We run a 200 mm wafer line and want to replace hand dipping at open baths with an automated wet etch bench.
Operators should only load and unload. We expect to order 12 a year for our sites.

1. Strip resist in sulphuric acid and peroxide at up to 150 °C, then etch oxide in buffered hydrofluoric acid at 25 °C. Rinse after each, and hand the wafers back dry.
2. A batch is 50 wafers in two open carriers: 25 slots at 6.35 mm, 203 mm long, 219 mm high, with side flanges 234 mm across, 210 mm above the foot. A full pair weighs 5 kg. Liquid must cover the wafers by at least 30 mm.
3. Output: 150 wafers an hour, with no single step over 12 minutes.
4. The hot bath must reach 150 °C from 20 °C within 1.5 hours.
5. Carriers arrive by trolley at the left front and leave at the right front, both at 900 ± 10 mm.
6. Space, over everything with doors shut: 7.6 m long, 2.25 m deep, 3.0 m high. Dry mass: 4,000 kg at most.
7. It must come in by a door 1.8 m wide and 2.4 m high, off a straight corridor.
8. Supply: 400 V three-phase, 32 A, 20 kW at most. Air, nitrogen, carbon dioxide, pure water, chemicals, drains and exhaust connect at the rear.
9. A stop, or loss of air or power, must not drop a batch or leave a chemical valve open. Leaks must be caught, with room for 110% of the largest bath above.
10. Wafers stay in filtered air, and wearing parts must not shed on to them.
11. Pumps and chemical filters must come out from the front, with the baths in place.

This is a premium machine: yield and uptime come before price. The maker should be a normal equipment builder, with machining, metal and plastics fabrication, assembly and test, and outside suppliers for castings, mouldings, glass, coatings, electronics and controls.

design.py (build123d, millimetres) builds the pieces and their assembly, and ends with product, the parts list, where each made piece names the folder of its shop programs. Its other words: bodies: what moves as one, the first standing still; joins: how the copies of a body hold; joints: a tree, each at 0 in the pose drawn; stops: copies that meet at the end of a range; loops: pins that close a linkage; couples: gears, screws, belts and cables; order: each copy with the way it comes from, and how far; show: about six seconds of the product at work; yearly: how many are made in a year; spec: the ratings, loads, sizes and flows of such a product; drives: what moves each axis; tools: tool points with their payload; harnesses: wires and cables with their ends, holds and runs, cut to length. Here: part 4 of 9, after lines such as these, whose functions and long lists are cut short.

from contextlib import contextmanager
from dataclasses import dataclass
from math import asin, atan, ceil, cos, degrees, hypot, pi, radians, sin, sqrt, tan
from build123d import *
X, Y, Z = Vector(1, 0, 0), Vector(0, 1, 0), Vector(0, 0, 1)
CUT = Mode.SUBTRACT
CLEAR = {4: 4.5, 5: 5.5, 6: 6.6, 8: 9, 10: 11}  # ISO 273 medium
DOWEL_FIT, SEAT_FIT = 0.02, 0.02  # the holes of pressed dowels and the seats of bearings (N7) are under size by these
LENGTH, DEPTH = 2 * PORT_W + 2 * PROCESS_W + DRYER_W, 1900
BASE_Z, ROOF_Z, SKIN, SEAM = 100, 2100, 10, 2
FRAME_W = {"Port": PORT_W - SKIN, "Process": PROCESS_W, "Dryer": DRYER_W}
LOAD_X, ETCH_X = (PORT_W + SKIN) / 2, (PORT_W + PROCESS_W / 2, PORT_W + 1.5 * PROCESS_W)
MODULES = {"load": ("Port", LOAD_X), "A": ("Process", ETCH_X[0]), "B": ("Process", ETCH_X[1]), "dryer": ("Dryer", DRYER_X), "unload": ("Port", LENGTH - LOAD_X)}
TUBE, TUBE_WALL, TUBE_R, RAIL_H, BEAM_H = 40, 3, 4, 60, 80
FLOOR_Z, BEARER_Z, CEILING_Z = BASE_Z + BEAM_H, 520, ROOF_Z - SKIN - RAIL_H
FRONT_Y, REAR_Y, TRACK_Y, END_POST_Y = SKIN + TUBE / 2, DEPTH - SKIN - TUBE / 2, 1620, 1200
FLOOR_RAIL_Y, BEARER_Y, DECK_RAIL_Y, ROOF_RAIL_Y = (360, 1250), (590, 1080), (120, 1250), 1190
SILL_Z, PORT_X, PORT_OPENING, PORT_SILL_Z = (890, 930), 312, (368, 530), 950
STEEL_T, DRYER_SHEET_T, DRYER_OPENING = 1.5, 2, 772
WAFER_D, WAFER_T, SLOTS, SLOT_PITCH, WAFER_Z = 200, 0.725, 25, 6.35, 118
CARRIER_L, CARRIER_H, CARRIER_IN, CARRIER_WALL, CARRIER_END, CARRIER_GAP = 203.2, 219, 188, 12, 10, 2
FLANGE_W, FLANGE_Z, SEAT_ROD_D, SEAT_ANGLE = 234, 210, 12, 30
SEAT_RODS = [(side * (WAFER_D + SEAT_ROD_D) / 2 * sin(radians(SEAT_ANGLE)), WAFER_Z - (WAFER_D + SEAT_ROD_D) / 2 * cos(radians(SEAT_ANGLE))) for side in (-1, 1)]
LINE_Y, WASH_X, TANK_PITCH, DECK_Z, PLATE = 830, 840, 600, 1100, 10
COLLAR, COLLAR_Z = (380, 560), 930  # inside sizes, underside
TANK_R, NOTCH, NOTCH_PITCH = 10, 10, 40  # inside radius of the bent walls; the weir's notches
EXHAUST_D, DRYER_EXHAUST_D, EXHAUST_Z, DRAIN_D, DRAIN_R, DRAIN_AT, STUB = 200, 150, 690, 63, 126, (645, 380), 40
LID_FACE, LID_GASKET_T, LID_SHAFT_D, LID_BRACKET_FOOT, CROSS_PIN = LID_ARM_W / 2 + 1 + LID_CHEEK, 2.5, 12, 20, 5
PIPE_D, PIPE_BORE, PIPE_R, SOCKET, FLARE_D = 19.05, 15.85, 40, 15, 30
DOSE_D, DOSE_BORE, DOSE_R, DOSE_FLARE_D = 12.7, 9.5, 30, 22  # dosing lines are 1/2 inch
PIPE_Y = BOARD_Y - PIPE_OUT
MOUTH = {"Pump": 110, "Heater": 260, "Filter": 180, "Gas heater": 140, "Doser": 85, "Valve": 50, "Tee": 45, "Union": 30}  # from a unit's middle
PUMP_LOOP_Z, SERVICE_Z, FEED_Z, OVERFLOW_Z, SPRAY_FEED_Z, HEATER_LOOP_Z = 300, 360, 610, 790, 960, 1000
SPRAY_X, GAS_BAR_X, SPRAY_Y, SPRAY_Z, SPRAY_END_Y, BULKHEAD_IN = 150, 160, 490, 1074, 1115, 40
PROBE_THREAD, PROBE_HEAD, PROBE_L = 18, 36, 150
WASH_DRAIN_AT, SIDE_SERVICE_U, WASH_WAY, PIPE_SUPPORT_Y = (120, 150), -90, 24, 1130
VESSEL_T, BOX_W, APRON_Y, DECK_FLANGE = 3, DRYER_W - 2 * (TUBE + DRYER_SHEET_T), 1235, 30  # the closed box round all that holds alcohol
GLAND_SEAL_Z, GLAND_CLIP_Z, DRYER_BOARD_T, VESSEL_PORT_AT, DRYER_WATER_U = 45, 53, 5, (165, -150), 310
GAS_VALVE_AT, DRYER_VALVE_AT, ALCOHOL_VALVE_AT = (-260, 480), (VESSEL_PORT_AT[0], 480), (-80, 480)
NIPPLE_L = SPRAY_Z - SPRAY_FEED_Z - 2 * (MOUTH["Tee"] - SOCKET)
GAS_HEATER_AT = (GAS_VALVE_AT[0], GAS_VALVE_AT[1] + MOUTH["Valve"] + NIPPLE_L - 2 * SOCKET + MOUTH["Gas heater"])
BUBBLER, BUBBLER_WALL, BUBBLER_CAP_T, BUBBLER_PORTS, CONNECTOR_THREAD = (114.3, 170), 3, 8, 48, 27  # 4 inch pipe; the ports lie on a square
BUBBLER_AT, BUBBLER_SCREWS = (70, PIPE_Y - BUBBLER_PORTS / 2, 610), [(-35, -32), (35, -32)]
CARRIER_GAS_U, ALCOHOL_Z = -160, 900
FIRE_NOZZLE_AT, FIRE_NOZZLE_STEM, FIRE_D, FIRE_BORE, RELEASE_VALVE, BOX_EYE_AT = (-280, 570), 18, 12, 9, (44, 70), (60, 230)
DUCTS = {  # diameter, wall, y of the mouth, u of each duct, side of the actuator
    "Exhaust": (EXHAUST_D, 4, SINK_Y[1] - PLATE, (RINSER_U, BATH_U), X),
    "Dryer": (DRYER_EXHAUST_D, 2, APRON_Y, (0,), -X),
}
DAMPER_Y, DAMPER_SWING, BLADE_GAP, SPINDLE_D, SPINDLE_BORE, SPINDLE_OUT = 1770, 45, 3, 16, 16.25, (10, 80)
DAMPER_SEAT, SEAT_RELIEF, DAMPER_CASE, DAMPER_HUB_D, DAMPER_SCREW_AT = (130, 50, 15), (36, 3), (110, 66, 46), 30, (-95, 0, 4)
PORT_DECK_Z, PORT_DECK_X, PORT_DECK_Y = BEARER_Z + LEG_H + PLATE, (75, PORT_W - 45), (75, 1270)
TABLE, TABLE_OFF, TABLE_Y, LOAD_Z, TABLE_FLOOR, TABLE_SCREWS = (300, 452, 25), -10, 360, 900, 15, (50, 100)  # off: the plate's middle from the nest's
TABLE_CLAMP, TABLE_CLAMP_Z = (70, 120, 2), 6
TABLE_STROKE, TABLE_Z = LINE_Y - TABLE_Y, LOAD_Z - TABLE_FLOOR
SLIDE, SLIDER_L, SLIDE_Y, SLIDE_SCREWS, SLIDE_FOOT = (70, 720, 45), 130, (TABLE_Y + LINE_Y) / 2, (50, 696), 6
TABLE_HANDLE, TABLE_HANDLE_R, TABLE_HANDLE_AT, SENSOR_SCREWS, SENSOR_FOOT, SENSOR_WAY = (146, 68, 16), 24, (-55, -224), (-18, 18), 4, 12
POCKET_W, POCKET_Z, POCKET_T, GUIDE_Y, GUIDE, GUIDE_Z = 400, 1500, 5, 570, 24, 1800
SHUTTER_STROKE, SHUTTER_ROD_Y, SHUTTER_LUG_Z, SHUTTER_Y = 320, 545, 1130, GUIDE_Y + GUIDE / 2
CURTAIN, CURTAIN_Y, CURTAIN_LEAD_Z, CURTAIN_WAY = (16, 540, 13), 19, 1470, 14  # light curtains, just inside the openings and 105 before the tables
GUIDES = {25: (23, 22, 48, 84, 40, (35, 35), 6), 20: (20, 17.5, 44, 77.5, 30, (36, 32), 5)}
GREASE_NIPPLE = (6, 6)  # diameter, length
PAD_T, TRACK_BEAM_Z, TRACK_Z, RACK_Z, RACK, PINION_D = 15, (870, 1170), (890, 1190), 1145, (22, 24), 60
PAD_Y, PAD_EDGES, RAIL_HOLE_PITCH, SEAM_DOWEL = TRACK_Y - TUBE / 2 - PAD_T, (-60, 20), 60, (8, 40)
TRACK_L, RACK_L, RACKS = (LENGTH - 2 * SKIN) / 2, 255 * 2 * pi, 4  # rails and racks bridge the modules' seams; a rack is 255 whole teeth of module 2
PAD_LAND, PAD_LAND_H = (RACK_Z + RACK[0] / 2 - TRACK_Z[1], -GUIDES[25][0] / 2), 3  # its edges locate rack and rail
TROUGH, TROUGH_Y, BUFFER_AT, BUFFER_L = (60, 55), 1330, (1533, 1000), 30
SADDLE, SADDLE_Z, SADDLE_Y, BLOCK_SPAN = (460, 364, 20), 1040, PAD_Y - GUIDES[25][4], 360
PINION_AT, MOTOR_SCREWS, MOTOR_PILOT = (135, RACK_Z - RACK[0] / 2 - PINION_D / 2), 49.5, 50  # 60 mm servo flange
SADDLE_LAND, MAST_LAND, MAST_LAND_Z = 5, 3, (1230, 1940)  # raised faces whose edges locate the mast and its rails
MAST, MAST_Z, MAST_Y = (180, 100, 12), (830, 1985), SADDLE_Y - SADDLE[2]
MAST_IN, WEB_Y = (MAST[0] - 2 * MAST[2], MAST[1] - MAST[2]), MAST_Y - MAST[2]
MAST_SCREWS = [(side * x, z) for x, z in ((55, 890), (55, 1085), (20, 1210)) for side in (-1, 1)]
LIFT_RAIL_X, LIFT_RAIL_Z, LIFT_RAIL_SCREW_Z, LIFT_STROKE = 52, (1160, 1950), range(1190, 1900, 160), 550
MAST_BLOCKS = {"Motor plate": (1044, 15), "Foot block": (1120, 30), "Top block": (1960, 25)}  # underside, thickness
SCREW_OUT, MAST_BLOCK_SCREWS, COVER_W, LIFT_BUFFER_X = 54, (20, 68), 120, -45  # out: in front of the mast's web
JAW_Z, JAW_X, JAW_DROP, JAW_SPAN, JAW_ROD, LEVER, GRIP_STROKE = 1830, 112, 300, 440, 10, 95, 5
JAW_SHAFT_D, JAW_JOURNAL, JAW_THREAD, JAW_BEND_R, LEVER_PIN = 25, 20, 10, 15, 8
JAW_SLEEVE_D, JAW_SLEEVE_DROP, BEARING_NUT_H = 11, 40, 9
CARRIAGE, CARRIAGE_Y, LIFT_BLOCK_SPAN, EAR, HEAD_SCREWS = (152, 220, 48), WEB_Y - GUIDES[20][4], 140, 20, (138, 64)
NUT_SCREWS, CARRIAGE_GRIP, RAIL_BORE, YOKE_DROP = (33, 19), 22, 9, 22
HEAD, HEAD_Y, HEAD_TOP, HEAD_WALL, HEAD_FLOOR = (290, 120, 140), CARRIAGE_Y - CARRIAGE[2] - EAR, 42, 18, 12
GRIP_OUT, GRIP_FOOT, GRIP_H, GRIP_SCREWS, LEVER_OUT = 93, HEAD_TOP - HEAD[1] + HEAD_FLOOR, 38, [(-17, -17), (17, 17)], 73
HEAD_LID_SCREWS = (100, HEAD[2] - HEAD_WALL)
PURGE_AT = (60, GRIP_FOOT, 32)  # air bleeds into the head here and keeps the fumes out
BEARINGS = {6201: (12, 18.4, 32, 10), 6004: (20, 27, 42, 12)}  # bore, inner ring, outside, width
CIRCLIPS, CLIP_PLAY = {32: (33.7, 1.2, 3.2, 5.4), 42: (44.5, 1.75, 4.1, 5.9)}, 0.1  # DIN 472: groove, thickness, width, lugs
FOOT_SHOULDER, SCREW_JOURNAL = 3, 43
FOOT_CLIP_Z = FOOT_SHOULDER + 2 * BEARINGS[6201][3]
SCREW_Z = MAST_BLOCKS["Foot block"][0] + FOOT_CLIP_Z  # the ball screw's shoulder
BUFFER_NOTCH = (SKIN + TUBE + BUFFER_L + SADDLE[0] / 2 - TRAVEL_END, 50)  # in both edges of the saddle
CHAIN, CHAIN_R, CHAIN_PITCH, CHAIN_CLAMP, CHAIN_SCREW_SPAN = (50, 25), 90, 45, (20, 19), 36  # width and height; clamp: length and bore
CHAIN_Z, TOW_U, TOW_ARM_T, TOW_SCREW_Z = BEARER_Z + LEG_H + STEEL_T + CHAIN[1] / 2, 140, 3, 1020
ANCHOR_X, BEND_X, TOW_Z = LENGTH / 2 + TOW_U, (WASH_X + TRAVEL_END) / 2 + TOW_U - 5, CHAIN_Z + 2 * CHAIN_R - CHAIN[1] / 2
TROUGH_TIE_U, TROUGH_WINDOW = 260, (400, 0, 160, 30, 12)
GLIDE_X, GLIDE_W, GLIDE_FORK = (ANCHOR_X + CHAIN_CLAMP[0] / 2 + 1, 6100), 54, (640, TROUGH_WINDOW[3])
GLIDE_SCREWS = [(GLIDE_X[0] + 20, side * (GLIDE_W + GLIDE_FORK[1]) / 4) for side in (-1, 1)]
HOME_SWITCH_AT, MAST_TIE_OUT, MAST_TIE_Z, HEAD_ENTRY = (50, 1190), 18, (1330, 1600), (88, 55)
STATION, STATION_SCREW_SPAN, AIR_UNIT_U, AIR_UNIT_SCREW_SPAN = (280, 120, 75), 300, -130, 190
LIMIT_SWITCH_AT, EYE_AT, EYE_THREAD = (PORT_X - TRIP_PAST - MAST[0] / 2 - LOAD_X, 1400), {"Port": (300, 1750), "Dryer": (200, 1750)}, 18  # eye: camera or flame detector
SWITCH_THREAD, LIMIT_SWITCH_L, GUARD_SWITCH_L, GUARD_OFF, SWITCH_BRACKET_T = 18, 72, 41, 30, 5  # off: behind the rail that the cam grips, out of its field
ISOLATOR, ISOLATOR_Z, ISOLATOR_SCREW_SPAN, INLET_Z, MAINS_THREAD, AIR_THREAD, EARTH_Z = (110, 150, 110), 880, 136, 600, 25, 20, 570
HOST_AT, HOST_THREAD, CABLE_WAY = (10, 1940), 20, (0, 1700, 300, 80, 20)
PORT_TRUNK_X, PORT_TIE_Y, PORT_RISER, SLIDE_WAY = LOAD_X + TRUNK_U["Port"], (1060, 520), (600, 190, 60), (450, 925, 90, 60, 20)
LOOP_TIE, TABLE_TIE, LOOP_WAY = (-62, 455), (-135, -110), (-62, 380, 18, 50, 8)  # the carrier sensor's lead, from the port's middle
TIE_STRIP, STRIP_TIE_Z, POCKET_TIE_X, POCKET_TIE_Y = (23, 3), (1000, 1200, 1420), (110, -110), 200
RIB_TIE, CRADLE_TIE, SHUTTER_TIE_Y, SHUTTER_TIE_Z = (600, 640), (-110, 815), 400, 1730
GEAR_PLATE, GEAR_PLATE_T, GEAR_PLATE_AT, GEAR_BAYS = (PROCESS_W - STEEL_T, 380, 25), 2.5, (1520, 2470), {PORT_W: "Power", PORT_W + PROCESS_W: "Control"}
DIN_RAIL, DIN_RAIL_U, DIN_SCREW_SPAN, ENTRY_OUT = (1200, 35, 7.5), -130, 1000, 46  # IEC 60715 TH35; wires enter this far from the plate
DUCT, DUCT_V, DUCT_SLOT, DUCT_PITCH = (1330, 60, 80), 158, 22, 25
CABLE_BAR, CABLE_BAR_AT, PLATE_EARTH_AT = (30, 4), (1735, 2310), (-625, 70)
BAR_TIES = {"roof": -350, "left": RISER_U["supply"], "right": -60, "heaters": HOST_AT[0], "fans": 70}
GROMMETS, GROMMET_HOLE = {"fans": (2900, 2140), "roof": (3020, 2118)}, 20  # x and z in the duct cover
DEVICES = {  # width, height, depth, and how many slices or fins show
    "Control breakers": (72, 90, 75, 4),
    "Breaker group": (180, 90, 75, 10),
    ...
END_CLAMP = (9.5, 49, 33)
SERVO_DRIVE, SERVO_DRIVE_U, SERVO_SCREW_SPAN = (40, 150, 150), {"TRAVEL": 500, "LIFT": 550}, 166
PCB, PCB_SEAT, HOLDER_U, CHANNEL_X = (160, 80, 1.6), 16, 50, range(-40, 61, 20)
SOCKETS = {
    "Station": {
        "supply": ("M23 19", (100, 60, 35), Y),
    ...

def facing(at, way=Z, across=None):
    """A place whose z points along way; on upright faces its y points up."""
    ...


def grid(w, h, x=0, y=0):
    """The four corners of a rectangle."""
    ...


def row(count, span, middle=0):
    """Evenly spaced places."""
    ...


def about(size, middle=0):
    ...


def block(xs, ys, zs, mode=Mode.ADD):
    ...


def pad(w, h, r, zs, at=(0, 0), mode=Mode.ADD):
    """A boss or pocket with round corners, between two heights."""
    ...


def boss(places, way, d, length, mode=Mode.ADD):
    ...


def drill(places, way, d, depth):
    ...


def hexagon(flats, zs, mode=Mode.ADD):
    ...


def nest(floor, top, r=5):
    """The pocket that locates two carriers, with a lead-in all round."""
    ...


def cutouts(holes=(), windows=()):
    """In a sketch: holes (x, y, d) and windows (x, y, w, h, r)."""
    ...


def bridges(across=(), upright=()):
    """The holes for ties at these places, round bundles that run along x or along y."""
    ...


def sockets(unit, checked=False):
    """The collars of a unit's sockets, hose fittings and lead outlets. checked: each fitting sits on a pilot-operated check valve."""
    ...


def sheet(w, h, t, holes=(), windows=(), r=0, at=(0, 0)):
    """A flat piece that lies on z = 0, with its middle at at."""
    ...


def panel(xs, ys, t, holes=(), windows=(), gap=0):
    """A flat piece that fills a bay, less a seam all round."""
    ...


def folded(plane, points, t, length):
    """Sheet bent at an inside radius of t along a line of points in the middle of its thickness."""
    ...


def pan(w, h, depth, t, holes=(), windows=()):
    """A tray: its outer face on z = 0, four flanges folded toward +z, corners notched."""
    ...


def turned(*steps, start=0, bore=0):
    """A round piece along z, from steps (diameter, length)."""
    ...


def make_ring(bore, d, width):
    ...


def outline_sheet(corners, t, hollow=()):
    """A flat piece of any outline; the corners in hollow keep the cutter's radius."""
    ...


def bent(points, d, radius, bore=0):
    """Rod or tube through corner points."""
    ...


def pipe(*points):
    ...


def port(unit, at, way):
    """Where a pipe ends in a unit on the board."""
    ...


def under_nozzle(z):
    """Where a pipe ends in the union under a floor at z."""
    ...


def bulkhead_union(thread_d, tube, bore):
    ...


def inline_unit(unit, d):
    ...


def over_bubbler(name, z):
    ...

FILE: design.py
def make_tube_connector():
    """Bored through, so that its pipe can dip to any depth."""
    with BuildPart() as connector:
        add(turned((CONNECTOR_THREAD, 12), (FLARE_D - 6, 12), (FLARE_D, 18), start=-12))
        hexagon(FLARE_D, (0, 8))
        drill([(0, 0, -12)], Z, PIPE_D, 42)
    return connector.part


def make_carrier_gas_pipe():
    """Nitrogen from the valve's side port to the foot of the bubbler."""
    u, z = CARRIER_GAS_U, GAS_VALVE_AT[1]
    return pipe(port("Valve", GAS_VALVE_AT, X), (u, PIPE_Y, z), (u, PIPE_Y, SPRAY_FEED_Z), over_bubbler("gas", SPRAY_FEED_Z), over_bubbler("gas", BUBBLER_AT[2] + 10))


def under_bubbler_cap(name):
    return over_bubbler(name, BUBBLER_AT[2] + BUBBLER[1] - 5)


def make_alcohol_pipe():
    return pipe(port("Valve", ALCOHOL_VALVE_AT, Z), (ALCOHOL_VALVE_AT[0], PIPE_Y, ALCOHOL_Z), over_bubbler("alcohol", ALCOHOL_Z), under_bubbler_cap("alcohol"))


def mixer_port(way):
    """Where a pipe ends in the tee that joins vapour and hot gas."""
    return tuple(Vector(0, SPRAY_Y, SPRAY_FEED_Z) + way * (MOUTH["Tee"] - SOCKET))


def make_vapour_pipe():
    top = over_bubbler("vapour", SPRAY_FEED_Z)
    return pipe(under_bubbler_cap("vapour"), top, (top[0], SPRAY_Y, SPRAY_FEED_Z), mixer_port(X))


def make_pipe_nipple():
    return make_ring(PIPE_BORE, PIPE_D, NIPPLE_L)


def make_gas_heater():
    with BuildPart() as heater:
        add(inline_unit("Gas heater", 70))
        sockets("Gas heater")
    return heater.part


def make_hot_gas_pipe():
    u, z = GAS_HEATER_AT[0], SPRAY_FEED_Z
    return pipe(port("Gas heater", GAS_HEATER_AT, Z), (u, PIPE_Y, z), (u, SPRAY_Y, z), mixer_port(-X))


def make_vessel_pipe():
    u, y = DRYER_VALVE_AT[0], LINE_Y + VESSEL_PORT_AT[1]
    return pipe(port("Valve", DRYER_VALVE_AT, -Z), (u, PIPE_Y, SERVICE_Z), (u, y, SERVICE_Z), (u, y, under_nozzle(BEARER_Z)))


def make_dryer_water_pipe():
    u, v = DRYER_VALVE_AT[0], DRYER_WATER_U
    return pipe(port("Valve", DRYER_VALVE_AT, Z), (u, PIPE_Y, FEED_Z), (v, PIPE_Y, FEED_Z), (v, PIPE_Y, SERVICE_Z), (v, DEPTH - BULKHEAD_IN + SOCKET, SERVICE_Z))


def make_fire_nozzle():
    """It screws through the apron into its valve, and floods the box with carbon dioxide."""
    with BuildPart() as nozzle:
        add(turned((DOSE_FLARE_D, FIRE_NOZZLE_STEM), (24, 28), start=-FIRE_NOZZLE_STEM))
        chamfer(nozzle.edges().group_by(Axis.Z)[-1], 5)
        hexagon(27, (0, 8))
        drill([(0, 0, -FIRE_NOZZLE_STEM)], Z, FIRE_BORE, FIRE_NOZZLE_STEM + 22)
        for way in (X, -X, -Y, Z):
            drill([(0, 0, 16)], way, 3, 14)
    return nozzle.part


def make_release_valve():
    side, length = RELEASE_VALVE
    with BuildPart() as body:
        pad(side, side, 4, (0, length))
        block(about(36), (0, 70), about(36, length / 2))  # coil
        drill([(0, 0, 0)], Z, FIRE_BORE, length)
        drill([(0, 0, 0)], Z, DOSE_FLARE_D, FIRE_NOZZLE_STEM)
        drill([(0, 0, length)], -Z, FIRE_D, SOCKET)
        sockets("Release valve")
    return body.part


def make_fire_pipe():
    return make_ring(FIRE_BORE, FIRE_D, DEPTH - BULKHEAD_IN - APRON_Y - VESSEL_T - RELEASE_VALVE[1] + 2 * SOCKET)


def make_fire_union():
    return bulkhead_union(DOSE_FLARE_D, FIRE_D, FIRE_BORE)


# ---------------------------------------------------------------- exhaust ducts with butterfly dampers


def duct(name):
    d, wall, mouth, *_ = DUCTS[name]
    with BuildPart() as tube:
        add(make_ring(d - 2 * wall, d, DEPTH + STUB - mouth))
        drill([(0, -d, DAMPER_Y - mouth)], Y, SPINDLE_BORE, 2 * d)
    return tube.part


def damper_blade(name, t):
    d, wall, *_ = DUCTS[name]
    with BuildPart() as blade:
        with BuildSketch():
            Circle(d / 2 - wall - BLADE_GAP)
        extrude(amount=t)
    return blade.part


def damper_spindle(name):
    """It passes through all the ducts of a module; z = 0 is the axis of the one that carries the actuator."""
    d, _, _, places, _ = DUCTS[name]
    back = places[0] - places[-1] + d / 2 + SPINDLE_OUT[0]
    return turned((SPINDLE_D, back + d / 2 + SPINDLE_OUT[1]), start=-back)


def make_exhaust_duct():
    return duct("Exhaust")


def make_dryer_duct():
    return duct("Dryer")


def make_exhaust_damper_blade():
    return damper_blade("Exhaust", 5)


def make_dryer_damper_blade():
    return damper_blade("Dryer", 2)


def make_exhaust_damper_spindle():
    return damper_spindle("Exhaust")


def make_dryer_damper_spindle():
    return damper_spindle("Dryer")


def make_exhaust_damper_seat():
    """Bears the spindle and carries the actuator; it sits on the duct by the edges of its groove."""
    (length, w, t), tail = DAMPER_SEAT, DAMPER_SCREW_AT[0] - 10
    with BuildPart() as seat:
        add(panel((tail, tail + length), about(w), t, [(0, 0, SPINDLE_BORE), (*DAMPER_SCREW_AT[:2], 5)]))
        block((tail, tail + length), about(SEAT_RELIEF[0]), (0, SEAT_RELIEF[1]), CUT)
    return seat.part


def make_dryer_damper_seat():
    return make_exhaust_damper_seat()


def make_damper_actuator():
    (length, w, h), (tail, _, foot) = DAMPER_CASE, DAMPER_SCREW_AT
    with BuildPart() as case:
        pad(length, w, 10, (0, h), (28 - length / 2, 0))
        chamfer(case.edges().group_by(Axis.Z)[-1], 2)
        pad(40, 30, 5, (0, foot), (tail + 10, 0))
        drill([DAMPER_SCREW_AT], -Z, CLEAR[5], foot)
        drill([(0, 0, 0)], Z, DAMPER_HUB_D, h)
        sockets("Damper actuator")
    return case.part


def make_damper_hub():
    top = DAMPER_CASE[2] + 1
    with BuildPart() as hub:
        add(turned((DAMPER_HUB_D, top)))
        pad(34, 40, 4, (top, top + 15))  # clamp
        boss([(17, y, top + 7.5) for y in about(26)], X, 10, 6)  # nuts of its U-bolt
        drill([(0, 0, 0)], Z, SPINDLE_D, top + 15)
    return hub.part


# ---------------------------------------------------------------- ports: deck, table and shutter


def make_slide_bed():
    holes = [(*at, 6) for at in grid(*SLIDE_SCREWS, 0, SLIDE_Y)]
    return panel(about(80), (DECK_RAIL_Y[0] + TUBE / 2, DECK_RAIL_Y[1] - TUBE / 2), 20, holes)


def port_deck(side, ways=(), windows=()):
    """side: -1 for the unload deck, which lies upside down"""
    holes = [(*at, CLEAR[6]) for at in grid(*SLIDE_SCREWS, PORT_X, SLIDE_Y)] + [PORT_RISER, *ways]
    holes += bridges(upright=[(PORT_X + side * LOOP_TIE[0], LOOP_TIE[1]), *[(PORT_TRUNK_X, y) for y in PORT_TIE_Y]])
    return panel(PORT_DECK_X, PORT_DECK_Y, PLATE, holes, [SLIDE_WAY, (PORT_X + side * LOOP_WAY[0], *LOOP_WAY[1:]), *windows])

def make_load_deck():
    """Its window locates the jaw wash."""
    return port_deck(1, [(WASH_X, SPRAY_Y, WASH_WAY)], [(WASH_X, LINE_Y, COLLAR[0] + 2 * PLATE + 3, COLLAR[1] + 2 * PLATE + 3, TANK_R + PLATE)])


def make_unload_deck():
    return port_deck(-1)


def make_table_cylinder():
    w, length, h = SLIDE
    with BuildPart() as body:
        add(sheet(w, length, h, [(*at, CLEAR[6]) for at in grid(*SLIDE_SCREWS)]))
        for y in about(TABLE_STROKE + SLIDER_L + 30):
            block(about(w), about(30, y), (h, h + 15))  # cushioned stops
        drill([(*at, SLIDE_FOOT) for at in grid(*SLIDE_SCREWS)], Z, 11, h)
        sockets("Table cylinder", checked=True)
    return body.part


def make_table_slider():
    h, top = SLIDE[2], TABLE_Z - PORT_DECK_Z
    with BuildPart() as slider:
        block(about(SLIDE[0] + 20), about(SLIDER_L), (h - 15, top))
        block(about(SLIDE[0]), about(SLIDER_L), (h - 15, h), CUT)
        drill([(*at, top) for at in grid(*TABLE_SCREWS)], -Z, 6, 15)
    return slider.part


def make_table():
    sensor = [(*TABLE_HANDLE_AT, SENSOR_WAY), *bridges(upright=[TABLE_TIE])]
    with BuildPart() as table:
        add(sheet(*TABLE, [(*at, CLEAR[6]) for at in grid(*TABLE_SCREWS)] + sensor, r=6, at=(0, TABLE_OFF)))
        drill([(TABLE_HANDLE_AT[0] + u, TABLE_HANDLE_AT[1], TABLE[2]) for u in SENSOR_SCREWS], -Z, 4, 12)
        nest(TABLE_FLOOR, TABLE[2])
        pad(TABLE_CLAMP[0] + 2, TABLE_CLAMP[1] + 2, 6, (TABLE_CLAMP_Z, TABLE_FLOOR), mode=CUT)
    return table.part


def make_table_clamp():
    """Spreads the screws' load on the plastic"""
    return sheet(*TABLE_CLAMP, [(*at, CLEAR[6]) for at in grid(*TABLE_SCREWS)], r=6)


def make_table_handle():
    w, h, t = TABLE_HANDLE
    return bent([((t - w) / 2, 0, 0), ((t - w) / 2, 0, h - t / 2), ((w - t) / 2, 0, h - t / 2), ((w - t) / 2, 0, 0)], t, TABLE_HANDLE_R)


def make_carrier_sensor():
    with BuildPart() as sensor:
        pad(48, 16, 2, (0, SENSOR_FOOT))
        pad(22, 16, 2, (0, 45))
        drill([(0, 8, 35)], -Y, 10, 1)  # lens
        drill([(u, 0, 0) for u in SENSOR_SCREWS], Z, CLEAR[4], SENSOR_FOOT)
        sockets("Carrier sensor")
    return sensor.part


def make_pocket_side():
    corners = [(PORT_DECK_Y[0], PORT_DECK_Z), (GUIDE_Y, PORT_DECK_Z), (GUIDE_Y, POCKET_Z), (SKIN + SEAM, POCKET_Z), (SKIN + SEAM, PORT_SILL_Z), (PORT_DECK_Y[0], PORT_SILL_Z)]
    with BuildPart() as side:
        add(outline_sheet(corners, POCKET_T, corners[-1:]))
        pad(2 * CURTAIN_Y + CURTAIN_WAY, CURTAIN_WAY, 5, (0, POCKET_T), (0, CURTAIN_LEAD_Z), CUT)  # round the curtain's plug
    return side.part


def make_light_curtain():
    """One of a pair of like sticks, which look at each other across a port"""
    w, h, t = CURTAIN
    with BuildPart() as stick:
        block(about(w), (PORT_SILL_Z, PORT_SILL_Z + h), (0, t))
        block(about(8), (PORT_SILL_Z + 5, PORT_SILL_Z + h - 5), (t - 1, t), CUT)  # window
        sockets("Light curtain")
    return stick.part


def make_pocket_roof():
    return panel(about(POCKET_W), (SKIN + SEAM, GUIDE_Y), PLATE, [(0, SHUTTER_ROD_Y, 22), *bridges([(x, POCKET_TIE_Y) for x in POCKET_TIE_X], [(0, SHUTTER_TIE_Y)])])


def make_shutter_guide():
    with BuildPart() as guide:
        block((-GUIDE / 2, GUIDE / 2), about(GUIDE), (0, GUIDE_Z - PORT_DECK_Z))
        block((0, GUIDE / 2), about(POCKET_T + 1), (0, GUIDE_Z - PORT_DECK_Z), CUT)
    return guide.part


def make_shutter():
    notches = [(0, PORT_DECK_Z, SLIDE[0] + 8, 2 * SLIDE[2] + 8, 5), (LOOP_TIE[0] - 5, PORT_DECK_Z, 36, 30, 5)]  # over the slide and the sensor's lead
    return panel(about(POCKET_W - 1), (PORT_DECK_Z + SEAM, POCKET_Z + PLATE), POCKET_T, windows=notches)


def make_shutter_lug():
    return panel(about(60), (-12, SHUTTER_Y - POCKET_T / 2 - SHUTTER_ROD_Y), 20, [(0, 0, 8)])


def make_shutter_cylinder():
    with BuildPart() as barrel:
        add(turned((22, 20), (27, 20), (22, SHUTTER_STROKE + 28), (27, 20), start=-20))  # ISO 6432
        drill([(0, 0, 20)], Z, 20, SHUTTER_STROKE + 20)
        drill([(0, 0, -20)], Z, 8, 40)
        sockets("Shutter cylinder", checked=True)
    return barrel.part


def make_shutter_rod():
    out = POCKET_Z + PLATE - SHUTTER_LUG_Z
    return turned((8, out + 20), (20, 20), start=-out)


# ---------------------------------------------------------------- robot track


def track_screws(middle=0):
    return row(9, 8 * 7 * RAIL_HOLE_PITCH, middle)  # every seventh hole of the rail


def rack_screws(middle=0):
    return row(3, 1400, middle)


def track_middles():
    return about(TRACK_L, LENGTH / 2)


def rack_middles():
    """The racks butt end to end, so that the pitch runs on across their joints."""
    return row(RACKS, (RACKS - 1) * RACK_L, LENGTH / 2 + PINION_AT[0])


def track_pad(kind):
    """Milled, tapped and reamed on the welded frame. A dowel, pressed into its right end, lines up the next module's pad."""
    (d, length), ends = SEAM_DOWEL, about(FRAME_W[kind])
    along = [(x, 0) for at in track_middles() for x in track_screws(at)] + [(x, RACK_Z - TRACK_Z[1]) for at in rack_middles() for x in rack_screws(at)]
    holes = [(x - middle, v, 6) for its, middle in MODULES.values() if its == kind for x, v in along if abs(x - middle) < ends[1]]
    with BuildPart() as seat:
        add(panel(ends, PAD_EDGES, PAD_T, holes))
        block(ends, PAD_LAND, (PAD_T, PAD_T + PAD_LAND_H))
        for x, way, fit in zip(ends, (X, -X), (DOWEL_FIT, -DOWEL_FIT)):
            drill([(x, sum(PAD_LAND) / 2, (PAD_T + PAD_LAND_H) / 2)], way, d + fit, length / 2 + 2)
    return seat.part


def make_port_pad():
    return track_pad("Port")


def make_process_pad():
    return track_pad("Process")


def make_dryer_pad():
    return track_pad("Dryer")


def guide_rail(size, xs, holes):
    w, h, *_, d = GUIDES[size]
    with BuildPart() as rail:
        block(xs, about(w), (0, h))
        for y in about(w):
            block(xs, about(4, y), (h - 11, h - 5), CUT)
        if holes:
            drill([(x, 0, 0) for x in holes], Z, CLEAR[d], h)
            drill([(x, 0, h) for x in holes], -Z, d + 5, RAIL_BORE)
    return rail.part


def grease_nipple(at, way):
    """DIN 3405, with a funnel for the grease gun's point."""
    boss([at], way, *GREASE_NIPPLE)
    drill([Vector(at) + way * GREASE_NIPPLE[1]], -way, 3, 2)


def guide_block(size):
    *_, w, length, top, pattern, d = GUIDES[size]
    with BuildPart() as runner:
        block(about(length - 24), about(w), (5, top))
        block(about(length), about(w - 2), (5, top - 1))  # end caps with wipers
        grease_nipple((length / 2, 0, top - GREASE_NIPPLE[0]), X)
        add(guide_rail(size, about(length), ()), mode=CUT)
        drill([(*at, top) for at in grid(*pattern)], -Z, d, 2 * d - 1)
    return runner.part


def make_track_rail():
    return guide_rail(25, about(TRACK_L), track_screws())


def make_track_block():
    return guide_block(25)


def make_rack():
    """Module 2, drawn to its pitch line; both ends lie in the middle of a tooth gap."""
    with BuildPart() as bar:
        add(sheet(RACK_L, *RACK, [(x, 0, CLEAR[6]) for x in rack_screws()]))
        drill([(x, 0, RACK[1]) for x in rack_screws()], -Z, 11, RAIL_BORE)
    return bar.part


def make_pinion():
    return turned((PINION_D - 0.2, 22), (40, 14), bore=16)


def trough(kind):
    half, h = (TROUGH[0] - STEEL_T) / 2, TROUGH[1]
    with BuildPart() as piece:
        folded(Plane.YZ, [(-half, h), (-half, STEEL_T / 2), (half, STEEL_T / 2), (half, h)], STEEL_T, FRAME_W[kind] - SEAM)
        if kind == "Process":
            fixings = [(ANCHOR_X, y) for y in about(CHAIN_SCREW_SPAN)] + GLIDE_SCREWS
            for x, y, d in [(x - ETCH_X[1], y, CLEAR[5]) for x, y in fixings] + bridges([(TROUGH_TIE_U, 0)]):
                drill([(x, y, 0)], Z, d, STEEL_T)
            pad(*TROUGH_WINDOW[2:], (0, STEEL_T), TROUGH_WINDOW[:2], CUT)
    return piece.part


def make_port_trough():
    return trough("Port")


def make_process_trough():
    return trough("Process")


def make_dryer_trough():
    return trough("Dryer")


def make_glide_bar():
    """Beyond the anchor it carries the chain's upper run, level with the lower one. The cables lie in its fork; its far end is free to grow."""
    length, wide = GLIDE_FORK
    return panel(GLIDE_X, about(GLIDE_W), CHAIN[1], [(*at, 5) for at in GLIDE_SCREWS], [(GLIDE_X[0], 0, 2 * length, wide, 12)])


def make_buffer_block():
    return panel((-20, TRACK_Y - TUBE / 2 - BUFFER_AT[0]), about(30), 30, [(0, 0, 8)])


def make_travel_buffer():
    return turned((8, 20), (30, BUFFER_L), start=-20)


def make_lift_buffer():
    return turned((6, 12), (20, 20), start=-12)


# ---------------------------------------------------------------- robot (its plates have z toward the front and y up)


def saddle_screws():
    return [at for x in about(BLOCK_SPAN) for z in TRACK_Z for at in grid(*GUIDES[25][5], x, z)]


def make_saddle():
    w, h, t = SADDLE
    holes = [(*at, CLEAR[6]) for at in saddle_screws()] + [(*at, 8) for at in MAST_SCREWS]
    holes += [(*PINION_AT, MOTOR_PILOT), *[(*at, 5) for at in grid(MOTOR_SCREWS, MOTOR_SCREWS, *PINION_AT)]]
    notches = [(x, BUFFER_AT[1], 2 * BUFFER_NOTCH[0], BUFFER_NOTCH[1], 9) for x in about(w)]
    with BuildPart() as saddle:
        add(sheet(w, h, t + SADDLE_LAND, holes, notches, at=(0, SADDLE_Z)))
        block(about(MAST[0] + 0.2), about(h, SADDLE_Z), (t, t + SADDLE_LAND), CUT)  # seat of the mast
        pad(70, 70, 6, (t, t + SADDLE_LAND), PINION_AT, CUT)  # seat of the gearhead
        drill([(*at, t) for at in saddle_screws()], Z, 11, SADDLE_LAND)
    return saddle.part


def make_travel_motor():
    with BuildPart() as case:
        add(sheet(62, 62, 8, [(*at, CLEAR[5]) for at in grid(MOTOR_SCREWS, MOTOR_SCREWS)], r=3))
        add(turned((MOTOR_PILOT, 5), (58, 85), start=-5))  # planetary stage
        pad(60, 60, 6, (85, 195))
        block((-46, -26), (20, 56), about(24, 175))  # angled socket
        drill([(0, 0, -5)], Z, 16, 35)
        sockets("Travel motor")
    return case.part


def make_travel_motor_shaft():
    out = PAD_Y - SEAM - MAST_Y
    return turned((16, out + 30), start=-out)


def mast_block_screws(block_name):
    z, t = MAST_BLOCKS[block_name]
    return [(out, z + t / 2) for out in MAST_BLOCK_SCREWS]


def make_mast():
    w, depth, wall = MAST
    with BuildPart() as mast:
        block(about(w), MAST_Z, (0, depth))
        block(about(MAST_IN[0]), MAST_Z, (wall, depth), CUT)
        block(about(2 * LIFT_RAIL_X - GUIDES[20][0]), MAST_LAND_Z, (wall, wall + MAST_LAND))
        drill([(*at, 0) for at in MAST_SCREWS], Z, CLEAR[8], wall)
        drill([(x, z, 0) for x in about(2 * LIFT_RAIL_X) for z in LIFT_RAIL_SCREW_Z], Z, 5, wall)
        drill([(-w / 2, z, wall + out) for name in MAST_BLOCKS for out, z in mast_block_screws(name)], X, CLEAR[6], w)
        for out, z, d in [(*HOME_SWITCH_AT, SWITCH_THREAD), *[(out, TOW_SCREW_Z, 6) for out in MAST_BLOCK_SCREWS], *bridges(upright=[(MAST_TIE_OUT, z) for z in MAST_TIE_Z])]:
            drill([(w / 2, z, wall + out)], -X, d, wall)
    return mast.part


def make_lift_rail():
    return guide_rail(20, LIFT_RAIL_Z, LIFT_RAIL_SCREW_Z)


def make_lift_block():
    return guide_block(20)


def mast_block(name):
    """A block across the mast, about the ball screw's axis; gives its thickness."""
    t = MAST_BLOCKS[name][1]
    block(about(MAST_IN[0]), (SCREW_OUT - MAST_IN[1], SCREW_OUT), (0, t))
    for way in (X, -X):
        drill([way * MAST_IN[0] / 2 + Vector(0, SCREW_OUT - out, t / 2) for out in MAST_BLOCK_SCREWS], -way, 6, 18)
    if name != "Motor plate":
        drill([(x, SCREW_OUT - MAST_IN[1], t / 2) for x in about(COVER_W - 50)], Y, 4, 14)
    return t


def make_motor_plate():
    with BuildPart() as plate:
        t = mast_block("Motor plate")
        drill([(0, 0, 0)], Z, MOTOR_PILOT, t)
        drill([(*at, 0) for at in grid(MOTOR_SCREWS, MOTOR_SCREWS)], Z, CLEAR[5], t)
    return plate.part


def make_foot_block():
    """Both bearings of the ball screw's fixed end lie in one bore, between its shoulder and a circlip."""
    seat = BEARINGS[6201][2]
    groove, clip, *_ = CIRCLIPS[seat]
    with BuildPart() as foot:
        t = mast_block("Foot block")
        drill([(0, 0, 0)], Z, seat - 4, t)
        drill([(0, 0, FOOT_SHOULDER)], Z, seat - SEAT_FIT, t)
        drill([(0, 0, FOOT_CLIP_Z + clip)], -Z, groove, clip + CLIP_PLAY)
        drill([(LIFT_BUFFER_X, 0, t)], -Z, 6, 16)
    return foot.part


def make_top_block():
    *_, seat, width = BEARINGS[6201]
    with BuildPart() as top:
        mast_block("Top block")
        drill([(0, 0, 0)], Z, seat - 4, width + 4)
        drill([(0, 0, 0)], Z, seat - SEAT_FIT, width)
        drill([(LIFT_BUFFER_X, 0, 0)], Z, 6, 16)
    return top.part


def make_ball_screw():
    return turned((10, 18), (12, SCREW_JOURNAL), (16, MAST_BLOCKS["Top block"][0] - SCREW_Z), (12, 12), start=-SCREW_JOURNAL - 18)


def make_ball_nut():
    with BuildPart() as nut:
        add(turned((48, 10), (28, 47), start=-10, bore=16.1))
        for y in about(50):
            block(about(48), about(10, y), (-10, 0), CUT)
        drill([(*at, -10) for at in grid(*NUT_SCREWS)], Z, CLEAR[5], 10)
        grease_nipple((0, -20, -5), -Y)
    return nut.part


def make_coupling():
    with BuildPart() as coupling:
        add(turned((32, 12), (26, 12), (32, 12), bore=10))
        drill([(0, 0, 0)], Z, 14, 18)
    return coupling.part


def make_lift_motor():
    with BuildPart() as case:
        pad(60, 60, 4, (-150, 0))
        add(turned((MOTOR_PILOT, 3)))
        block(about(24), (-30, -62), about(24, -120))  # angled socket
        drill([(0, 0, 3)], -Z, 14, 33)
        drill([(*at, 0) for at in grid(MOTOR_SCREWS, MOTOR_SCREWS)], -Z, 5, 17)
        sockets("Lift motor")
    return case.part


def make_lift_motor_shaft():
    return turned((14, 60), start=-30)


def make_inner_ring(size):
    bore, inner, _, width = BEARINGS[size]
    return make_ring(bore, inner, width)


def make_outer_ring(size):
    _, inner, outside, width = BEARINGS[size]
    return make_ring(inner + 0.4, outside, width)


def carriage_screws():
    return [at for middle in grid(2 * LIFT_RAIL_X, LIFT_BLOCK_SPAN) for at in grid(*GUIDES[20][5][::-1], *middle)]


def make_carriage():
    w, h, t = CARRIAGE
    axis = SCREW_OUT - GUIDES[20][4]
    with BuildPart() as carriage:
        add(sheet(w, h, t, [(*at, CLEAR[5]) for at in carriage_screws()]))
        for x in about(HEAD_SCREWS[0]):
            block(about(w - HEAD_SCREWS[0], x), about(90), (t, t + EAR))  # ears pass beside the mast's cover
        drill([(*at, t) for at in carriage_screws()], -Z, 10, t - CARRIAGE_GRIP)
        drill([(*at, t + EAR) for at in grid(*HEAD_SCREWS)], -Z, 6, 20)
        drill([(0, -h / 2, axis)], Y, 20, h)
        drill([(0, -h / 2, axis)], Y, 28.2, 50)
        drill([(u, -h / 2, axis + v) for u, v in grid(*NUT_SCREWS)], Y, 5, 14)
    return carriage.part


def cover_screw_places():
    return [(x, z + t / 2) for x in about(COVER_W - 50) for z, t in list(MAST_BLOCKS.values())[1:]]


def make_mast_cover():
    return panel(about(COVER_W), (MAST_BLOCKS["Motor plate"][0], MAST_Z[1]), 2, [(*at, CLEAR[4]) for at in cover_screw_places()])


def make_head():
    """An open box milled from the solid; y = 0 is the height of the jaw shafts, whose seats are bored through and have circlips for shoulders."""
    w, h, depth = HEAD
    *_, seat, width = BEARINGS[6004]
    groove, clip, *_ = CIRCLIPS[seat]
    with BuildPart() as head:
        block(about(w), (HEAD_TOP - h, HEAD_TOP), (0, depth))
        with BuildSketch(Plane.XZ.offset(-HEAD_TOP)):
            with Locations((0, depth / 2)):
                RectangleRounded(w - 20, depth - 2 * HEAD_WALL, 12)
        extrude(amount=h - HEAD_FLOOR, mode=CUT)
        drill([(x, 0, 0) for x in about(2 * JAW_X)], Z, seat - SEAT_FIT, depth)
        drill([(x, 0, z) for x in about(2 * JAW_X) for z in (width - CLIP_PLAY, depth - width - clip)], Z, groove, clip + CLIP_PLAY)
        drill([(*at, 0) for at in grid(*HEAD_SCREWS)], Z, CLEAR[6], HEAD_WALL)
        drill([PURGE_AT, *[(u, GRIP_FOOT, GRIP_OUT - v) for u, v in GRIP_SCREWS]], -Y, 5, HEAD_FLOOR)
        drill([(u, HEAD_TOP, v) for u, v in grid(*HEAD_LID_SCREWS, 0, depth / 2)], -Y, 4, 14)
    return head.part


def make_head_lid():
    return sheet(HEAD[0], HEAD[2], 2, [(*at, CLEAR[4]) for at in grid(*HEAD_LID_SCREWS)] + [(HEAD_ENTRY[0], HEAD[2] / 2 - HEAD_ENTRY[1], GROMMET_HOLE)], r=2)


def make_purge_restrictor():
    with BuildPart() as restrictor:
        add(turned((5, 6), (9, 18), start=-6))
        hexagon(10, (0, 4))
        sockets("Purge restrictor")
    return restrictor.part


def make_grip_cylinder():
    with BuildPart() as case:
        add(sheet(45, 45, GRIP_H, [(*at, CLEAR[5]) for at in GRIP_SCREWS], r=4))
        drill([(0, 0, 10)], Z, 32, 10 + GRIP_STROKE)
        drill([(0, 0, 10)], Z, 16, GRIP_H)
        sockets("Grip cylinder", checked=True)
    return case.part


def make_grip_rod():
    return turned((32, 10), (16, -GRIP_FOOT - YOKE_DROP - 20 - GRIP_STROKE), (8, 12), start=10 + GRIP_STROKE)


def make_grip_yoke():
    with BuildPart() as yoke:
        add(panel(about(64), (-YOKE_DROP, 12), 12, windows=[(0, 0, 48, 8.1, 4)]))
        drill([(0, -YOKE_DROP, 6)], Y, 8, YOKE_DROP)
    return yoke.part


def make_jaw_lever():
    hub, eye, t = 18, 9, 12
    lean = asin((hub - eye) / LEVER)
    with BuildPart() as lever:
        with BuildSketch():
            flank = [(x + r * sin(lean), r * cos(lean)) for x, r in ((LEVER, eye), (0, hub))]
            Polygon(*flank, *[(x, -y) for x, y in flank[::-1]], align=None)
            Circle(hub)
            with Locations((LEVER, 0)):
                Circle(eye)
            cutouts([(0, 0, JAW_JOURNAL), (LEVER, 0, LEVER_PIN - DOWEL_FIT)])
        extrude(amount=t)
        drill([(0, -hub, t / 2)], Y, CROSS_PIN - DOWEL_FIT, 2 * hub)
    return lever.part


def make_jaw_shaft():
    legs = about(JAW_SPAN, HEAD_Y - LINE_Y)
    with BuildPart() as shaft:
        add(turned((JAW_JOURNAL, HEAD[2] + JAW_THREAD), (JAW_SHAFT_D, legs[1] + 15 - HEAD[2]), start=-JAW_THREAD))
        ends = shaft.edges().filter_by(GeomType.CIRCLE).sort_by(Axis.Z)
        chamfer([ends[0], ends[-1]], 1)
        drill([(0, -JAW_SHAFT_D / 2, z) for z in legs], Y, JAW_ROD + 0.1, JAW_SHAFT_D)
        drill([(0, -JAW_JOURNAL / 2, LEVER_OUT + 6)], Y, CROSS_PIN - DOWEL_FIT, JAW_JOURNAL)
    return shaft.part


def make_bearing_nut():
    """KMK 4: set to take up the bearings' play, then locked on the thread by its insert; its relieved face bears on the inner ring alone."""
    with BuildPart() as nut:
        add(make_ring(JAW_JOURNAL, 32, BEARING_NUT_H))
        chamfer(nut.edges().group_by(Axis.Z)[0].sort_by(SortBy.RADIUS)[-1], 3)
        with PolarLocations(16, 4):
            Box(4, 4, 2 * BEARING_NUT_H, mode=CUT)
    return nut.part


def jaw_corners(top):
    back, front = about(JAW_SPAN)
    return [(0, back, top), (0, back, -JAW_DROP), (0, front, -JAW_DROP), (0, front, top)]


def make_jaw_frame():
    return bent(jaw_corners(11), JAW_ROD, JAW_BEND_R)


def make_jaw_sleeve():
    """Shrunk on in one length, before the frame is welded into its shaft; both its ends stay 190 above the acid."""
    return bent(jaw_corners(-JAW_SLEEVE_DROP), JAW_SLEEVE_D, JAW_BEND_R, JAW_ROD)


# ---------------------------------------------------------------- carriers and wafers


def slot_places():
    return row(SLOTS, (SLOTS - 1) * SLOT_PITCH)


def make_carrier():
    """Wafer slots 200: 25 at 6.35, the first 25.4 from the end face, bottoms 1.7 wide and 202 apart."""
    inside, bottom = CARRIER_IN / 2, WAFER_D / 2 + 1
    with BuildPart() as carrier:
        for side in (-1, 1):
            block((side * inside, side * (inside + CARRIER_WALL)), about(CARRIER_L), (70, CARRIER_H))
            block((side * inside, side * FLANGE_W / 2), about(CARRIER_L), (FLANGE_Z, CARRIER_H))
            block(about(CARRIER_IN), (side * CARRIER_L / 2, side * (CARRIER_L / 2 - CARRIER_END)), (0, FLANGE_Z))
        with BuildSketch():
            with Locations(*[Pos(Y=y) * Rot(Z=turn) for y in slot_places() for turn in (0, 180)]):
                Polygon((inside, -2.2), (bottom, -0.85), (bottom, 0.85), (inside, 2.2), align=None)
        extrude(amount=CARRIER_H, mode=CUT)
        with BuildSketch(Plane.XZ):
            with Locations((0, 125)):
                RectangleRounded(140, 120, 20)
        extrude(amount=CARRIER_L / 2, both=True, mode=CUT)
        boss([(u, -CARRIER_L / 2, z) for u, z in SEAT_RODS], Y, SEAT_ROD_D, CARRIER_L)
    return carrier.part


def make_wafer():
    with BuildPart() as wafer:
        with BuildSketch():
            Circle(WAFER_D / 2)
            with Locations((0, WAFER_D / 2 - 1)):
                Polygon((0, 0), (2, 2), (-2, 2), align=None, mode=CUT)  # SEMI M1 notch
        extrude(amount=WAFER_T / 2, both=True)
    return wafer.part


# ---------------------------------------------------------------- switchgear


def make_gear_plate():
    """Seen from the front, where its flanges are; tapped for the rail, the drives and the earth screw."""
    holes = [(u, 0, 5) for u in row(3, DIN_SCREW_SPAN, DIN_RAIL_U)] + [(u, v, 5) for u in SERVO_DRIVE_U.values() for v in about(SERVO_SCREW_SPAN)]
    return pan(*GEAR_PLATE, GEAR_PLATE_T, [*holes, (*PLATE_EARTH_AT, 6)])


def make_cable_bar():
    """Seen from the front. The field cables are tied to it before they enter their terminals."""
    return sheet(GEAR_PLATE[0], *CABLE_BAR, bridges(upright=[(u, 0) for u in (*BAR_TIES.values(), *SERVO_DRIVE_U.values())]))


def make_din_rail():
    length, w, h = DIN_RAIL
    with BuildPart() as rail:
        block(about(length), about(27), (0, h))
        block(about(length), about(w), (h - 1, h))
        block(about(length), about(25), (1, h), CUT)
        drill([(u, 0, 0) for u in row(3, DIN_SCREW_SPAN)], Z, CLEAR[5], 1)
    return rail.part


def make_wiring_duct():
    length, w, h = DUCT
    with BuildPart() as duct:
        block(about(length), about(w), (0, h))
        block(about(length), about(w - 3), (2, h - 2), CUT)
        with Locations((0, 0, h / 2)), GridLocations(DUCT_PITCH, 0, length // DUCT_PITCH, 1):
            Box(DUCT_SLOT, w, h - 16, mode=CUT)
    return duct.part


def rail_claws(w):
    """A case's foot snaps behind the rail's edges."""
    _, rail, top = DIN_RAIL
    block(about(w), about(rail + 0.2), (top - 1, top), CUT)
    block(about(w), about(rail - 1.2), (0, top), CUT)


def make_rail_device(name):
    """A case with a terminal shoulder above and below."""
    w, h, depth, slices = DEVICES[name]
    with BuildPart() as case:
        block(about(w), about(h), (3, 0.7 * depth))
        block(about(w), about(h / 2), (3, depth))
        if "breaker" in name.lower():
            block(about(w - 6), (2, 10), (depth, depth + 8))  # toggles
        for x in row(slices + 1, w)[1:-1]:
            block(about(0.8, x), about(h), (0.65 * depth, depth + 8), CUT)
        rail_claws(w)
    return case.part


def make_end_clamp():
    """Its screw draws the claws up under the edges of a TH35 rail."""
    w, h, depth = END_CLAMP
    with BuildPart() as clamp:
        block(about(w), about(h), (3, depth))
        chamfer(clamp.edges().filter_by(Axis.X).group_by(Axis.Z)[-1], 12)
        drill([(0, 0, depth)], -Z, 6, 8)  # well of the screw
        rail_claws(w)
    return clamp.part


def make_servo_drive():
    w, h, depth = SERVO_DRIVE
    with BuildPart() as case:
        add(sheet(w, SERVO_SCREW_SPAN + 14, 3, [(0, v, CLEAR[5]) for v in about(SERVO_SCREW_SPAN)]))
        block(about(w), about(h), (0, depth))
    return case.part


def make_board_holder():
    """The board lies on a ledge, under two catches."""
    w, h, t = PCB
    with BuildPart() as holder:
        block(about(w + 4), about(h + 4), (3, PCB_SEAT + t + 1.5))
        block(about(w + 0.4), about(h + 0.4), (PCB_SEAT, PCB_SEAT + t + 1.5), CUT)
        block(about(w - 4), about(h - 4), (PCB_SEAT - 5, PCB_SEAT), CUT)
        for side in (-1, 1):
            block(about(60), (side * (h / 2 - 0.6), side * (h / 2 + 1)), (PCB_SEAT + t, PCB_SEAT + t + 1.5))
        rail_claws(w + 4)
    return holder.part


def make_interface_board():
    return sheet(*PCB)


def make_main_isolator():
    """Its case passes through the rear wall."""
    w, h, depth = ISOLATOR
    with BuildPart() as case:
        add(sheet(ISOLATOR_SCREW_SPAN + 18, h + 20, 4, [(x, 0, CLEAR[5]) for x in about(ISOLATOR_SCREW_SPAN)], r=8))
        pad(w, h, 6, (-depth, 0))
        drill([(0, 0, 4)], -Z, 12, 24)
    return case.part


def make_isolator_knob():
    with BuildPart() as knob:
        add(turned((12, 24), (66, 10), start=-20))
        pad(14, 64, 5, (14, 36))
        drill([(-7, 20, 25)], X, 8, 14)  # for a padlock
    return knob.part


def wall_fitting(thread_d, bore):
    """It screws into the rear wall from outside."""
    add(turned((thread_d, 22), (thread_d + 2, 26), start=-22))
    hexagon(thread_d + 4, (0, 6))
    hexagon(thread_d + 4, (12, 22))
    drill([(0, 0, 26)], -Z, bore, 48)


def make_mains_gland():
    with BuildPart() as gland:
        wall_fitting(MAINS_THREAD, 14.4)
    return gland.part


def make_air_inlet():
    with BuildPart() as inlet:
        wall_fitting(AIR_THREAD, 8)
        sockets("Air inlet")
        drill([(0, 0, 0)], -Z, 8, 30)
    return inlet.part


def make_host_socket():
    with BuildPart() as coupler:
        add(turned((HOST_THREAD, 22), (24, 14), start=-22))
        hexagon(26, (0, 4))
        block(about(11.9), about(8.2), (0, 14), CUT)  # IEC 60603-7 jack
    return coupler.part


def grommet(t, bore):
    return turned((GROMMET_HOLE + 4, 3), (GROMMET_HOLE, t), (GROMMET_HOLE + 4, 3), (bore + 5, 8), start=-3, bore=bore)


def make_duct_grommet():
    return grommet(STEEL_T, 12)


def make_head_grommet():
    return grommet(2, 11)


def make_apron_grommet():
    return grommet(VESSEL_T, 8)


# ---------------------------------------------------------------- pilot air, switches and cable ways


def make_station():
    """A row of solenoid valves over a many-way hose coupling, beside the fieldbus head with its terminals."""
    w, h, depth = STATION
    with BuildPart() as station:
        add(sheet(STATION_SCREW_SPAN + 16, 40, 6, [(x, 0, CLEAR[5]) for x in about(STATION_SCREW_SPAN)], r=4))
        block(about(w), about(h), (0, depth - 15))
        block((4, w / 2), about(h), (0, depth))
        for x in row(10, w / 2 - 14, -w / 4):
            block(about(12, x), about(h - 20), (0, depth + 10))
        _, coupling, out = SOCKETS["Station"]["hoses"]
        boss([coupling], -out, 44, 12)
        sockets("Station")
    return station.part


def make_air_unit():
    with BuildPart() as unit:
        add(sheet(AIR_UNIT_SCREW_SPAN + 16, 30, 6, [(x, 0, CLEAR[5]) for x in about(AIR_UNIT_SCREW_SPAN)], r=4))
        block(about(170), about(60), (0, 62))
        boss([(10, -30, 34)], -Y, 44, 90)  # filter bowl
        boss([(10, 30, 34)], Y, 36, 55)  # regulator
        boss([(10, 0, 62)], Z, 40, 18)  # gauge
        sockets("Air unit")
    return unit.part


def barrel_switch(unit, length, head):
    """Its hexagon seats on z = 0, and it looks down."""
    with BuildPart() as switch:
        add(turned((SWITCH_THREAD, length), (20, head), start=-length))
        hexagon(22, (0, 5))
        sockets(unit)
    return switch.part


def make_guard_switch():
    return barrel_switch("Guard switch", GUARD_SWITCH_L, 20)


def make_limit_switch():
    return barrel_switch("Limit switch", LIMIT_SWITCH_L, 10)


def make_home_switch():
    return barrel_switch("Home switch", MAST[2], 10)


def make_switch_bracket():
    """It lies on a rail, and holds a guard switch over the cam's flag."""
    return panel((-GUARD_OFF - 25, 15), about(30), SWITCH_BRACKET_T, [(0, 0, SWITCH_THREAD)])


def eye(unit, d):
    """A dome on a threaded stem."""
    with BuildPart() as dome:
        add(turned((EYE_THREAD, 16), (d, 12), (d - 10, d / 2), start=-16))
        fillet(dome.edges().group_by(Axis.Z)[-1], d / 2 - 8)
        sockets(unit)
    return dome.part


def make_camera():
    return eye("Camera", 64)


def make_flame_detector():
    return eye("Flame detector", 50)


def make_exhaust_sensor():
    with BuildPart() as sensor:
        add(turned((PROBE_THREAD, 12), (18, 9), (30, 41), start=-12))
        hexagon(22, (0, 9))
        drill([(0, 0, -12)], Z, 4, 20)
        sockets("Exhaust sensor")
    return sensor.part


def make_tie_strip():
    """It stands on edge behind the mullion; a tie goes through a hole and round the free edge."""
    return panel((0, TIE_STRIP[0]), (STRIP_TIE_Z[0] - 20, STRIP_TIE_Z[-1] + 20), TIE_STRIP[1], [(10, z, 6) for z in STRIP_TIE_Z])

def energy_chain(keep):
    """Side bands, crossbars and a clamp at each end; z = 0 is the middle of the strand that lies in the trough."""
    (w, h), (clamp, bore), ends = CHAIN, CHAIN_CLAMP, [(ANCHOR_X, 0), (WASH_X + TOW_U, 2 * CHAIN_R)]
    with BuildLine() as course:
        Line(ends[0], (BEND_X, 0))
        ThreePointArc((BEND_X, 0), (BEND_X - CHAIN_R, CHAIN_R), (BEND_X, 2 * CHAIN_R))
        Line((BEND_X, 2 * CHAIN_R), ends[1])
    line = course.wire()
    links = [(line @ t, line % t) for t in row(round(line.length / CHAIN_PITCH) + 1, 1, 0.5)[1:-1]]
    with BuildPart() as chain:
        with BuildSketch(Plane.XZ):
            trace(course.edges(), h)
        extrude(amount=w / 2, both=True)
        block((0, LENGTH), about(w - 12), (-h, 2 * CHAIN_R + h), CUT)
        with BuildSketch(Plane.XZ):
            with Locations(*[facing(at, Z, along) for at, along in links]), GridLocations(0, h - 2.6, 1, 2):
                Rectangle(16, 2)
        extrude(amount=w / 2 - 3, both=True)
        for x, z in ends:
            block(about(clamp, x), about(w), about(h, z))
            drill([(x - clamp / 2, 0, z)], X, bore, clamp)
            drill([(x, y, z - h / 2) for y in about(CHAIN_SCREW_SPAN)], Z, 5, 14)
        split(bisect_by=Plane.XY.offset(CHAIN_R), keep=keep)
    return chain.part


def make_energy_chain():
    return energy_chain(Keep.BOTTOM)


def make_energy_chain_end():
    return energy_chain(Keep.TOP)
